Hi, we need our own toughened glass disc suspension insulator for overhead lines. Grid companies hang the conductor from the tower on a string of these, and their crews want to see a broken one from the ground. It has to survive years of rain, frost and sun. The strength class is 120 kN failing load, and we'll pull every unit to half of that before it ships. With its skirt smashed it must still hold 80 kN, because the line can't drop.

It has to mix with strings already up, so the pitch from coupling to coupling is 146 mm and both ends follow IEC 60120 size 16. At the bottom is a ball with a 23 mm bearing radius, 31.8 to 33.3 mm across and 12.1 to 13.4 high, on a 15.8 to 17 mm shank. At the top is a 16 A socket with a 19.2 to 20.8 mm neck and an entry 14.5 to 16.1 high; inside it is at least 34.5 across and 21.6 high. A slack string must not unhook itself. A lineman should be able to unlock it with a hook or pliers, with no more than 100 N, and without dropping anything. Keep the disc under 280 mm across and the unit under 4.5 kg, since people carry these up towers. I want at least 300 mm of surface path from metal to metal. It must withstand a 100 kV lightning impulse, and anything bigger should flash round the glass, not through it.

We're planning 500,000 a year and I'd like to be at or under 9 euros each, ex works. We're a pressed-glass and line-hardware works. We have no air quench, and no machining capacity to spare for numbers like these.

# The design

## What the string asks of one unit

The worst pull is 120 kN along the axis, and half of it is a routine test. The shank may be at most 17 mm, so steel stress is high whatever I do. With the skirt gone, 80 kN must still pass, so the load may not depend on the skirt or on glass pulled end to end. A slack string lets the ball move off its seat, and the lock must keep it from coming out.

I draw the unit cap down, so up and down are the reverse of service, and count heights from the cap's end.

## Getting 120 kN through glass

| Layout | At the limit | Verdict |
|---|---|---|
| Glass rod, 60 mm across, with a fitting at each end | 120,000 / 2,827 mm² = 42 MPa of tension; one crack drops the line | out |
| Straight 29 mm pin bonded in a glass socket, 54.5 mm deep | 120,000 / 4,965 mm² = 24 MPa of shear; mortar bonds at a few MPa | out |
| Cap outside a hollow glass head, coned pin inside, mortar wedged in both gaps | the glass between the wedges is squeezed | chosen |

The pin's flank lies at 55.5 to 74.5 mm and the cap's ledges start at 74, so the thrust crosses the glass wall on a slant. If the skirt shatters, the fragments in the cap stay trapped between the wedges.

**Pin.** A 16.3 mm shank has 209 mm², so it sees 575 MPa. That calls for quenched and tempered 42CrMo4, at roughly 1,000 MPa tensile.

**Pin cement.** The cone is 29 mm across and bears on 452 mm² of projected ring. That gives 266 MPa without friction, or about 140 MPa at a friction of 0.3. The mortar's cube strength is about 90 MPa, so it relies on confinement by glass and cap. The bore's thread crests are 33.6 mm across and leave 2.3 mm round the cone. A much larger cone would need a larger bore, head and cap.

**Cap.** Two tapered ledges, about 3 mm deep, trap the outer mortar. At a friction of 0.3 their outward thrust is about 154 kN. The hoop tension is 154 / 2π = 24.5 kN on about 187 mm² of bead, so 130 MPa against 320 MPa yield for ductile iron. Without friction it would be 263 MPa.

## 300 mm of surface under a 280 mm disc

| Disc | Surface path | Result |
|---|---|---|
| Flat, 280 mm | 97 over the top + 11 at the edge + 122 below = 230 mm | fails |
| One deep rib, 280 mm | about 310 mm | saves 0.2 kg of rib, adds 0.3 kg at the rim |
| Two ribs, 255 mm | about 330 mm | chosen |

The chosen path is 87 mm from cap to rim, 57 round the rim to the outer rib, 74 over that rib, 22 between ribs, 61 over the inner rib and 51 over the collar to the cement. That is 352 mm, less about 20 for rounded corners.

The head wall is 12 mm, and at least 11 at the grooves that key the mortar. The air path round the rim is roughly 210 mm, which should flash before the glass punctures.

## Hooking in, and staying hooked

The ball slides in sideways through an entry 15.3 mm high, then drops 7.2 mm into a spherical seat. It can leave only by rising those 7.2 mm.

The dimple in the ball's crown is 10 mm across and 0.3 mm deep. With zinc on, its rim stands at 13.07 − 5² / (2 × 50) = 12.8 mm. At 19 mm across the rim would be at 12.16, only 0.06 above the lower limit, and forging scatter of a few tenths would take many pins below it.

A cross-bolt with a nut would block it, but gives the lineman two pieces to drop. I choose one sprung clip, pushed through a slot in the socket's back wall so that its legs lie between ball and floor. The ball can then rise 3.4 mm, or 4.4 if it lifts the legs against the floor, which leaves 2.8 mm of overlap.

A hump inside the wall holds the clip home. Pulled out 41.4 mm, it stops on its spread tips, and a catch outside the wall keeps it there. The tips rest in a recess clear of the ball's room.

## Half a million without cutting metal

Turning the pin from 33 mm bar starts with about 770 g of steel for a 260 g piece, or some 250 tonnes of chips a year. At 9 euros that loses to forging. The cap's undercut ledges and seat rule out forging without machining, so it is cast round cores.

| Piece | Material | Process | What it asks of the shape |
|---|---|---|---|
| Shell | soda-lime glass | pressed here, toughened by a glass works | 3° on the ribs, round tips and roots, threaded bore with an unscrewing core |
| Cap | ductile iron | sand cast on its side, galvanised | parting through the axis, cores for bell and socket, cored clip slot |
| Ball pin | alloy steel 42CrMo4 | drop forged aslant, hardened, galvanised, dipped in bitumen | round blends, shallow dimple |
| Cap and pin cement | aluminous mortar | dosed, vibrated, cured | gaps of 2 mm or more |
| Locking clip | stainless spring steel 301 | bent from flat wire | all bends in one plane |
| Pad | cork | die cut | flat, 2 mm |
| Lip ring | EPDM rubber | die cut | flat, 2 mm |

Pad and ring keep metal off glass as temperatures change. Bitumen lets the cone settle into its wedge. We buy in wire, sheet, mortar and the toughening. The glass must have its final shape before toughening, as it can't be cut afterwards.

## Building it cap down

1. Glue the ring on the cap's lip, dose mortar, and vibrate the glass head in until the skirt meets the ring.
2. Dose the bore, glue the pad to the pin, and vibrate both down to the floor.
3. Cure in a jig that holds all on one axis.
4. Push the clip in tips first and spread its tips from the socket's mouth.
5. Pull every unit to 60 kN.

## Check against the brief

| Target | Verdict |
|---|---|
| 120 kN failing load, 60 kN proof | to be tested; shank and bead have margin, the cap beside the clip's slot has hardly any, the pin cement is in doubt |
| 80 kN with the skirt broken | to be tested |
| Broken one seen from the ground | toughened glass crumbles right through, so the 255 mm disc drops away and leaves the 86 mm cap; to be confirmed by shattering some |
| 146 mm pitch | met, nominal; cap, ring, glass, pad and pin set it, and their tolerances have yet to be added up |
| Ball, with 85 µm of zinc | met at nominal size, 0.3 mm or more inside each limit: width 32.6, shank 16.5, height 13.1 to the pole of the full crown and 12.8 at the dimple's rim; bearing radius drawn at 23; forging scatter isn't shown, so first pins must be gauged |
| Socket, with zinc | met at nominal size, 0.6 mm or more inside each limit: neck 19.8, entry 15.1, room 35.3 across and 22.3 high; the same goes for casting scatter |
| Slack string stays hooked | met on paper, 2.8 mm of overlap with the legs lifted against the floor; with the lowest ball and highest entry allowed, 5.5 (clip) + 12.1 − 16.1 = 1.5 mm |
| Unlocking at 100 N or less, nothing dropped | clip is captive; force to be tested, estimated at 70 N |
| Disc under 280 mm | met, 255 |
| Under 4.5 kg | met, about 4.0: glass 2.3, cap 1.2, pin and mortar 0.5 |
| 300 mm surface path | met, about 330 |
| 100 kV impulse, flashing outside the glass | to be tested |
| Rain, frost and sun | to be tested; zinc, stainless steel and the soft layers serve it |
| 500,000 a year | no piece is machined; toughening capacity must be contracted |
| 9 euros | not costed; the forged pin, cored cap and die-cut layers serve it, but it takes a toughening quote and our own shop costs to tell |

Weak spots that stay open:

- The pin cement works above its cube strength, so what confinement adds must be worked out, with the low friction of bitumen, and a type test decides the rating. If the mortar crushes below 120 kN, the cone must grow to 36 mm across before the series moulds are ordered: at the same slope and a friction of 0.3 that brings 140 MPa down to about 78, but it widens bore, head and cap by 7 mm and adds weight. Without friction it is still 120,000 / 809 mm² = 148 MPa, so the wider unit must pass the type test too. The model has the 29 mm cone.
- Beside the clip's slot I estimate a peak near 300 MPa in the cap, against 320 MPa yield. The socket may yield at the full rating. If it fails there below 120 kN, that wall must be thickened.
- The pin's wedge stretches the glass head round its girth, by an estimated 24 to 58 MPa. That relies on the toughened skin; annealed glass would not do. The glass works must first state the skin's least compression, to set against this.
- The clip is flat wire where the standard pin is half-round, and a stock pin has yet to be tried in the slot. If it jams, the slot must be recut in the core box.
- The clip doesn't return by itself. The lineman must push it home, and the crews' instructions must say so.

design.py (build123d, millimetres) builds the pieces and their assembly, and ends with product, the parts list, where each made piece names the folder of its shop programs. Its other words: bodies: what moves as one, the first standing still; joins: how the copies of a body hold; joints: a tree, each at 0 in the pose drawn; holds_by: the pair that keeps a setting, or hand, or load; flexible: thin and springy; stops: copies that meet at the end of a range; order: each copy with the way it comes from, and how far; show: about six seconds of the product at work; stands: false if it is held, hung or bolted down; mounted: what a wall, door or bench holds; set: formed after fitting; bends: pressed aside as the other moves; part_of: the larger machine; in_place: wound, tied or threaded where it sits; carries: the load of its use; yearly: how many are made in a year; spec: the ratings, loads, sizes and flows of such a product; tools: tool points with their payload; unit: two parts of one bought reducer or screw.

FILE: design.py
"""The pin's cone and the ledges in the cap's mouth wedge two layers of cement against the glass head.
The next unit's ball slides into the socket from -x and is drawn into its seat; the clip, pushed in
behind it, keeps it from lining up with the entry again."""
from math import radians, sqrt, tan

from build123d import *


DISC_D, SPACING = 255, 146

# Socket, IEC 60120 size 16 A; heights count from the poles of the R23 faces
NECK_W, ROOM_D, ENTRY_H = 20, 35.5, 15.3
ROOM_CORNER, ENTRY_LIP = 3, 5
SEAT_R, SEAT_Z, ROOM_H = 23, 8, 22.5
SLOT_W, SLOT_H, SLOT_CORNER = 10, 6.5, 1  # guides the clip through the back wall
RECESS_R, RECESS_W, RECESS_H, RECESS_CORNER = 23, 25, 9, 2  # takes the pulled clip's tips
FLOOR_Z = SEAT_Z + ROOM_H
SLOT_TOP = FLOOR_Z - 0.5

# Cap
SOCKET_R, SOCKET_FRONT, SOCKET_TAPER = 28, 28, 3
SOCKET_CORNER, SOCKET_EDGE, SOCKET_BLEND, ENTRY_EDGE = 13, 10, 15, 4
SHOULDER_FOOT, SHOULDER_R, SHOULDER_Z = (24, 22.5), 39, 49.5
CAP_H, BELL_R, BEAD_R, BEAD_H, BEAD_EDGE = 96, 41, 43, 18, 3
WEB, BELL_WALL, BELL_CORNER = 5, 5, 22  # the inside corner keeps the wall at the shoulder
MOUTH_R, MOUTH_EDGE = 32.5, 1.5
LEDGE_H, LEDGE_PITCH, LEDGE_BLEND = 9, 13, 3  # two tapered ledges trap the cement
LEDGE_Z = CAP_H - LEDGE_PITCH - LEDGE_H
BELL_Z = FLOOR_Z + WEB

# Soft layers that keep metal off glass
RING_ID, RING_OD, RING_T = 70, 80, 2  # on the cap's lip; it sheds water, and the cement fills up to it
PAD_D, PAD_T = 22, 2  # sets the pin's height over the bore's floor

# Shell
HEAD_R, HEAD_WALL, HEAD_CORNER, CEMENT_BED = 30, 12, 15, 3
GROOVES, GROOVE_PITCH, GROOVE_DEPTH, GROOVE_Z = 5, 7, 1, 58  # key the cement
KNEE_R, KNEE_Z = 100, 104  # the skirt's smooth side
RIM_T, RIM_FOOT, RIM_FLOOR, RIM_Z = 11, 115, 121, 131.5
RIB_T, RIB_TIP, RIB_ROOT, RIB_DRAFT = 6.5, 3, 4, 3
RIBS = [(60, 136.5, 109, 110), (92, 147.5, 113, 114.5)]  # radius, top, floor inside, floor outside
COLLAR_ID, COLLAR_OD, COLLAR_FOOT, COLLAR_Z = 39, 58, 109, 116.5
CEMENT_Z = 107
HEAD_Z = BELL_Z + CEMENT_BED
BORE_R, BORE_Z = HEAD_R - HEAD_WALL, HEAD_Z + HEAD_WALL
SKIRT_Z = CAP_H + RING_T
# The pin cement sets in a shallow round thread. It runs from the bore's flared mouth right to its floor,
# so that the core unscrews and needs no draft; its crests are 33.6 across
THREAD_PITCH, THREAD_DEPTH = 4, 1.2
BORE_THREAD = {"male": False, "d": 2 * BORE_R, "pitch": THREAD_PITCH, "depth": THREAD_DEPTH,
               "from": [0, 0, SKIRT_Z], "to": [0, 0, BORE_Z]}

# Ball pin, IEC 60120 size 16: a lens of R23 and R50, 32.5 across, with room for the zinc
SHANK_D, BALL_H, CROWN_R, BALL_EDGE, BALL_BLEND = 16.3, 12.9, 50, 3, 3.3
DIMPLE_D, DIMPLE_DEPTH, DIMPLE_SLOPE = 10, 0.3, 7  # a shallow flank leaves the forging die
CONE_D, CONE_H, CONE_LAND, CONE_EDGE = 29, 22, 3, 2
BITUMEN_Z = 133  # the pin is dipped to here, well out of the cement
PIN_Z = BORE_Z + PAD_T
BALL_Z = SEAT_Z + SPACING - PIN_Z
PIN_L = BALL_Z + BALL_H

# Locking clip: an R-form split pin after IEC 60372 size 16 A; flat wire for the half-round
STRIP_T, STRIP_W, STRIP_EDGE, BEND_R = 1.5, 5.5, 0.5, 4.5
NECK_X, NECK_Y, EYE_X, EYE_Y, EYE_END = 27.3, 0.5, 31.3, 7.5, 39.5  # the eye is too wide for the slot
HUMP_X, HUMP_Y, HUMP_RAMP = 19.2, 6, 12  # holds it locked
CATCH_X, CATCH_Y, CATCH_RAMP = -6, 7.5, 5  # holds it pulled
NOSE_X, TIP_L, TIP_SPREAD = -19, 8.5, 75  # the legs reach past the ball before they spread
CLIP_Z, LEG_Y = SLOT_TOP - SLOT_H / 2, (SLOT_W - STRIP_T) / 2
CLIP_STROKE = round(sqrt(RECESS_R ** 2 - (SLOT_W / 2) ** 2) - NOSE_X, 1)


def outline(points):
    """A face through the points (r, z); a third number rounds that corner."""
    with BuildSketch() as sketch:
        with BuildLine():
            Polyline([p[:2] for p in points], close=True)
        make_face()
        for r, z, radius in (p for p in points if len(p) == 3):
            fillet(sketch.vertices().sort_by_distance((r, z, 0))[0], radius)
    return sketch.sketch


def revolved(points):
    """A solid about Z from its half section."""
    section = outline(points)
    with BuildPart() as solid:
        with BuildSketch(Plane.XZ):
            add(section)
        revolve(axis=Axis.Z)
    return solid.part


def rib(r, top, floor_in, floor_out):
    """The corners of a drafted rib, from the inside outward."""
    inner, outer, lean = r - RIB_T / 2, r + RIB_T / 2, tan(radians(RIB_DRAFT))
    return [(inner - lean * (top - floor_in), floor_in, RIB_ROOT), (inner, top, RIB_TIP),
            (outer, top, RIB_TIP), (outer + lean * (top - floor_out), floor_out, RIB_ROOT)]


# Half sections, from the axis outward
HEAD = [(0, HEAD_Z), (HEAD_R, HEAD_Z, HEAD_CORNER),
        *[(HEAD_R - GROOVE_DEPTH * (k % 2), GROOVE_Z + k * GROOVE_PITCH / 2, 3) for k in range(2 * GROOVES + 1)],
        (HEAD_R, SKIRT_Z, 4)]
SKIRT = [(BEAD_R + 2, SKIRT_Z, 60), (KNEE_R, KNEE_Z, 100), (DISC_D / 2, RIM_FOOT, 16), (DISC_D / 2, RIM_Z, 5)]
BORE = [(0, BORE_Z), (BORE_R, BORE_Z, HEAD_CORNER - HEAD_WALL), (BORE_R, SKIRT_Z, 20), (COLLAR_ID / 2, COLLAR_Z, 4)]
RIBBED = [(COLLAR_OD / 2, COLLAR_Z, 4), (COLLAR_OD / 2 + 2, COLLAR_FOOT, RIB_ROOT),
          *[corner for sizes in RIBS for corner in rib(*sizes)],
          (DISC_D / 2 - RIM_T - 2, RIM_FLOOR, 7), (DISC_D / 2 - RIM_T, RIM_Z, 5)]
BELL = [(0, SHOULDER_FOOT[1]), SHOULDER_FOOT, (SHOULDER_R, SHOULDER_Z, 18), (BELL_R, LEDGE_Z - 2, 8),
        (BEAD_R, CAP_H - BEAD_H, 8), (BEAD_R, CAP_H, BEAD_EDGE), (0, CAP_H)]
BELL_ROOM = [(0, BELL_Z), (HEAD_R + CEMENT_BED, BELL_Z, BELL_CORNER),
             (BELL_R - BELL_WALL, LEDGE_Z, LEDGE_BLEND), (MOUTH_R, LEDGE_Z + LEDGE_H, LEDGE_BLEND),
             (BELL_R - BELL_WALL, LEDGE_Z + LEDGE_PITCH, LEDGE_BLEND), (MOUTH_R, CAP_H, MOUTH_EDGE)]
LIP = [(RING_ID / 2, CAP_H), (RING_ID / 2, SKIRT_Z), (0, SKIRT_Z)]


def make_shell():
    return revolved(HEAD + SKIRT + (BORE + RIBBED)[::-1])


def cap_body():
    """The cap's outside: the D-shaped socket, blended into the bell."""
    bell = revolved(BELL)
    with BuildPart() as body:
        with BuildSketch() as plan:
            Circle(SOCKET_R)
            split(bisect_by=Plane.YZ)
            Rectangle(SOCKET_FRONT, 2 * SOCKET_R, align=(Align.MAX, Align.CENTER))
            fillet(plan.vertices().group_by(Axis.X)[0], SOCKET_CORNER)
        extrude(amount=SHOULDER_Z + 10, taper=-SOCKET_TAPER)
        fillet(body.edges().group_by(Axis.Z)[0], SOCKET_EDGE)
        add(bell)
        fillet(body.edges(Select.NEW), SOCKET_BLEND)
    return body.part


def socket_section(height, lip):
    """Half of the room for a ball and its shank, so high under the floor."""
    with BuildSketch() as half:
        with Locations((0, FLOOR_Z - height + SEAT_R)):
            Circle(SEAT_R)
        Rectangle(ROOM_D / 2, FLOOR_Z, align=Align.MIN, mode=Mode.INTERSECT)
        Rectangle(NECK_W / 2, 2 * FLOOR_Z, align=(Align.MIN, Align.CENTER))
        fillet(half.vertices().sort_by_distance((NECK_W / 2, SEAT_Z, 0))[0], lip)
        fillet(half.vertices().group_by(Axis.X)[-1], ROOM_CORNER)
    return half.sketch


def make_cap():
    body, bell_room = cap_body(), revolved(BELL_ROOM + LIP)
    seat, entry = socket_section(ROOM_H, ROOM_CORNER), socket_section(ENTRY_H, ENTRY_LIP)
    with BuildPart() as socket:
        with BuildSketch(Plane.YZ):
            add(seat)
        revolve(axis=Axis.Z)
        with BuildSketch(Plane.YZ):
            add(entry)
            mirror(about=Plane.YZ)
        extrude(amount=BEAD_R, dir=(-1, 0, 0))
    with BuildPart() as clip_way:
        with BuildSketch(Plane.XY.offset(SLOT_TOP)):
            Circle(RECESS_R)
            Rectangle(BEAD_R, RECESS_W, align=(Align.MIN, Align.CENTER), mode=Mode.INTERSECT)
        extrude(amount=-RECESS_H)
        fillet(clip_way.edges(), RECESS_CORNER)
        with BuildSketch(Plane.YZ), Locations((0, CLIP_Z)):
            RectangleRounded(SLOT_W, SLOT_H, SLOT_CORNER)
        extrude(amount=BEAD_R)
    with BuildPart() as cap:
        add(body)
        add(socket.part, mode=Mode.SUBTRACT)
        fillet(cap.edges(Select.NEW), ENTRY_EDGE)
        add([clip_way.part, bell_room], mode=Mode.SUBTRACT)
    return cap.part


def make_ball_pin():
    stem = outline([(0, 0), (CONE_D / 2, 0, CONE_EDGE), (CONE_D / 2, CONE_LAND, 4), (SHANK_D / 2, CONE_H, 10),
                    (SHANK_D / 2, PIN_L - BALL_H / 2), (0, PIN_L - BALL_H / 2)])
    floor = PIN_L - CROWN_R + sqrt(CROWN_R ** 2 - (DIMPLE_D / 2) ** 2) - DIMPLE_DEPTH
    flank = DIMPLE_DEPTH / tan(radians(DIMPLE_SLOPE))
    dimple = outline([(0, floor), (DIMPLE_D / 2 - flank, floor),
                      (DIMPLE_D / 2 + flank, floor + 2 * DIMPLE_DEPTH), (0, PIN_L + 1)])
    with BuildPart() as pin:
        with BuildSketch(Plane.XZ) as half:
            with Locations((0, BALL_Z + SEAT_R)):
                Circle(SEAT_R)
            with Locations((0, PIN_L - CROWN_R)):
                Circle(CROWN_R, mode=Mode.INTERSECT)
            split(bisect_by=Plane.YZ)
            add(stem)
            fillet(half.vertices().sort_by_distance((SHANK_D / 2, BALL_Z, 0))[0], BALL_BLEND)
            fillet(half.vertices().sort_by(Axis.X)[-1], BALL_EDGE)
            add(dimple, mode=Mode.SUBTRACT)
        revolve(axis=Axis.Z)
    return pin.part


def cement(room, level, buried):
    """Mortar that fills a room up to its level, round what is buried in it."""
    with BuildPart() as mortar:
        add(room)
        split(bisect_by=Plane.XY.offset(level), keep=Keep.BOTTOM)
        add(buried, mode=Mode.SUBTRACT)
    return mortar.part


def make_cap_cement():
    head = revolved([*HEAD, (BEAD_R, SKIRT_Z), (0, COLLAR_Z)])
    return cement(revolved(BELL_ROOM + LIP), SKIRT_Z, head)


def make_pin_cement():
    buried = [Pos(0, 0, BORE_Z) * make_pad(), Pos(0, 0, PIN_Z) * make_ball_pin()]
    return cement(revolved([*BORE, (COLLAR_OD / 2, COLLAR_Z), (0, RIM_Z)]), CEMENT_Z, buried)


def make_pad():
    with BuildPart() as pad:
        with BuildSketch():
            Circle(PAD_D / 2)
        extrude(amount=PAD_T)
    return pad.part


def make_lip_ring():
    with BuildPart() as ring:
        with BuildSketch():
            Circle(RING_OD / 2)
            Circle(RING_ID / 2, mode=Mode.SUBTRACT)
        extrude(amount=RING_T)
    return ring.part


def clip_line(spread):
    """The clip's centre line: a straight leg, the eye to pull by, and a sprung leg. The socket's back wall
    lies between eye and hump when it is locked, and between catch and spread tips when it is pulled."""
    with BuildLine() as line:
        FilletPolyline((NOSE_X, LEG_Y),
                       (CATCH_X - CATCH_RAMP, LEG_Y), (CATCH_X, CATCH_Y), (CATCH_X + CATCH_RAMP, LEG_Y),
                       (HUMP_X - HUMP_RAMP, LEG_Y), (HUMP_X, HUMP_Y), (NECK_X, NECK_Y),
                       (EYE_X, EYE_Y), (EYE_END, EYE_Y), (EYE_END, -LEG_Y), (NOSE_X, -LEG_Y), radius=BEND_R)
        for side in (-1, 1):
            bend = JernArc((NOSE_X, side * LEG_Y), (-1, 0), BEND_R, -side * spread)
            Line(bend @ 1, bend @ 1 + (bend % 1) * (TIP_L - bend.length))
    return line.wire()


def make_locking_clip(spread=TIP_SPREAD):
    line = clip_line(spread)
    with BuildPart() as clip:
        with BuildSketch(Plane(line @ 0, x_dir=(0, 0, 1), z_dir=line % 0)):
            RectangleRounded(STRIP_W, STRIP_T, STRIP_EDGE)
        sweep(path=line)
    return clip.part


if __name__ == "__main__":
    assembly = Compound(children=[
        Location() * make_cap(),  # Cap-1
        Location((0, 0, CAP_H)) * make_lip_ring(),  # Lip ring-1
        Location() * make_cap_cement(),  # Cap cement-1
        Location() * make_shell(),  # Shell-1
        Location((0, 0, BORE_Z)) * make_pad(),  # Pad-1
        Location((0, 0, PIN_Z)) * make_ball_pin(),  # Ball pin-1
        Location() * make_pin_cement(),  # Pin cement-1
        Location((0, 0, CLIP_Z)) * make_locking_clip(),  # Locking clip-1
    ])

product = {
    "name": "Toughened glass disc suspension insulator, 120 kN",
    "yearly": 500000,
    "pieces": {
        # Pressed here, then toughened, shock tested and heat soaked by a glass works before it is cemented
        "Shell": {"folder": "shell", "material": "soda-lime glass", "finish": "clear #4fae94 glass",
                  "threads": [BORE_THREAD]},
        "Cap": {"folder": "cap", "material": "ductile iron", "finish": "zinc steel"},  # GJS-500-7
        "Ball pin": {"folder": "ball_pin", "material": "alloy steel 42CrMo4", "finish": "zinc steel"},
        # Both cements are aluminous mortar; the pin cement takes its thread from the bore
        "Cap cement": {"folder": "cap_cement", "material": "cement", "finish": "light grey cement"},
        "Pin cement": {"folder": "pin_cement", "material": "cement", "finish": "light grey cement",
                       "threads": [{**BORE_THREAD, "male": True}]},
        "Locking clip": {"folder": "locking_clip", "material": "stainless spring steel 301",  # three-quarter hard
                         "finish": "stainless steel", "flexible": True, "set": True},
        "Pad": {"folder": "pad", "material": "cork", "finish": "cork"},
        "Lip ring": {"folder": "lip_ring", "material": "rubber EPDM", "finish": "grey rubber"},
    },
    "bodies": {"unit": ["Cap-1"], "clip": ["Locking clip-1"]},
    "joins": [
        # The cement holds by wedging on cone, thread, grooves and ledges, not by sticking
        ["Cap cement-1", "Cap-1", "glue"], ["Cap cement-1", "Shell-1", "glue"],
        ["Pin cement-1", "Shell-1", "glue"], ["Pin cement-1", "Ball pin-1", "glue"],
        ["Lip ring-1", "Cap-1", "glue"], ["Pad-1", "Ball pin-1", "glue"],
    ],
    "joints": [{"name": "unlock", "type": "slide", "on": "unit", "moves": "clip", "at": [RECESS_R, 0, CLIP_Z],
                "axis": [1, 0, 0], "range": [0, CLIP_STROKE], "holds_by": ["Locking clip-1", "Cap-1"]}],
    "stops": [{"joint": "unlock", "at": at, "between": ["Locking clip-1", "Cap-1"]} for at in (0, CLIP_STROKE)],
    "bends": [["Locking clip-1", "Cap-1"]],
    "order": [
        {"put": ["Cap-1"]},
        {"put": ["Lip ring-1"], "from": [0, 0, 1], "travel": 20},
        {"put": ["Cap cement-1"], "in_place": "poured"},
        {"put": ["Shell-1"], "from": [0, 0, 1], "travel": 70},  # vibrated into the wet mortar, down to the lip ring
        {"put": ["Pin cement-1"], "in_place": "poured"},
        {"group": "pin", "steps": [{"put": ["Ball pin-1"]}, {"put": ["Pad-1"], "from": [0, 0, -1], "travel": 20}]},
        {"put": ["@pin"], "from": [0, 0, 1], "travel": 110},  # likewise; a jig holds all on one axis while it cures
        {"put": ["Locking clip-1"], "from": [1, 0, 0], "travel": 75},  # tips first; they are spread inside the socket
    ],
    "show": [{"move": {"unlock": CLIP_STROKE}, "seconds": 3}, {"move": {"unlock": 0}, "seconds": 3}],
    # In service it hangs the other way up, free to swing on the ball of the unit above
    "stands": False, "mounted": ["Cap-1"], "part_of": "insulator string of an overhead line",
    # The rating is the least failing load, at which the socket may yield; each unit is proved at half of it
    "carries": [{"on": ["Ball pin-1"], "newtons": 120000, "way": [0, 0, 1]}],
    "spec": {
        "size": [DISC_D, DISC_D, None], "grams": 4000,
        "mates": [["Ball pin-1", "ball 16"], ["Cap-1", "socket 16"]],
        "swap": {"pull": [1, 0, 0], "grip": "Cap-1", "release": "unlock", "live": False, "tools": True},
        "volts": 12000, "hz": 50, "ka": 20, "bil_kv": 100,  # volts: one unit's share of the string
    },
}
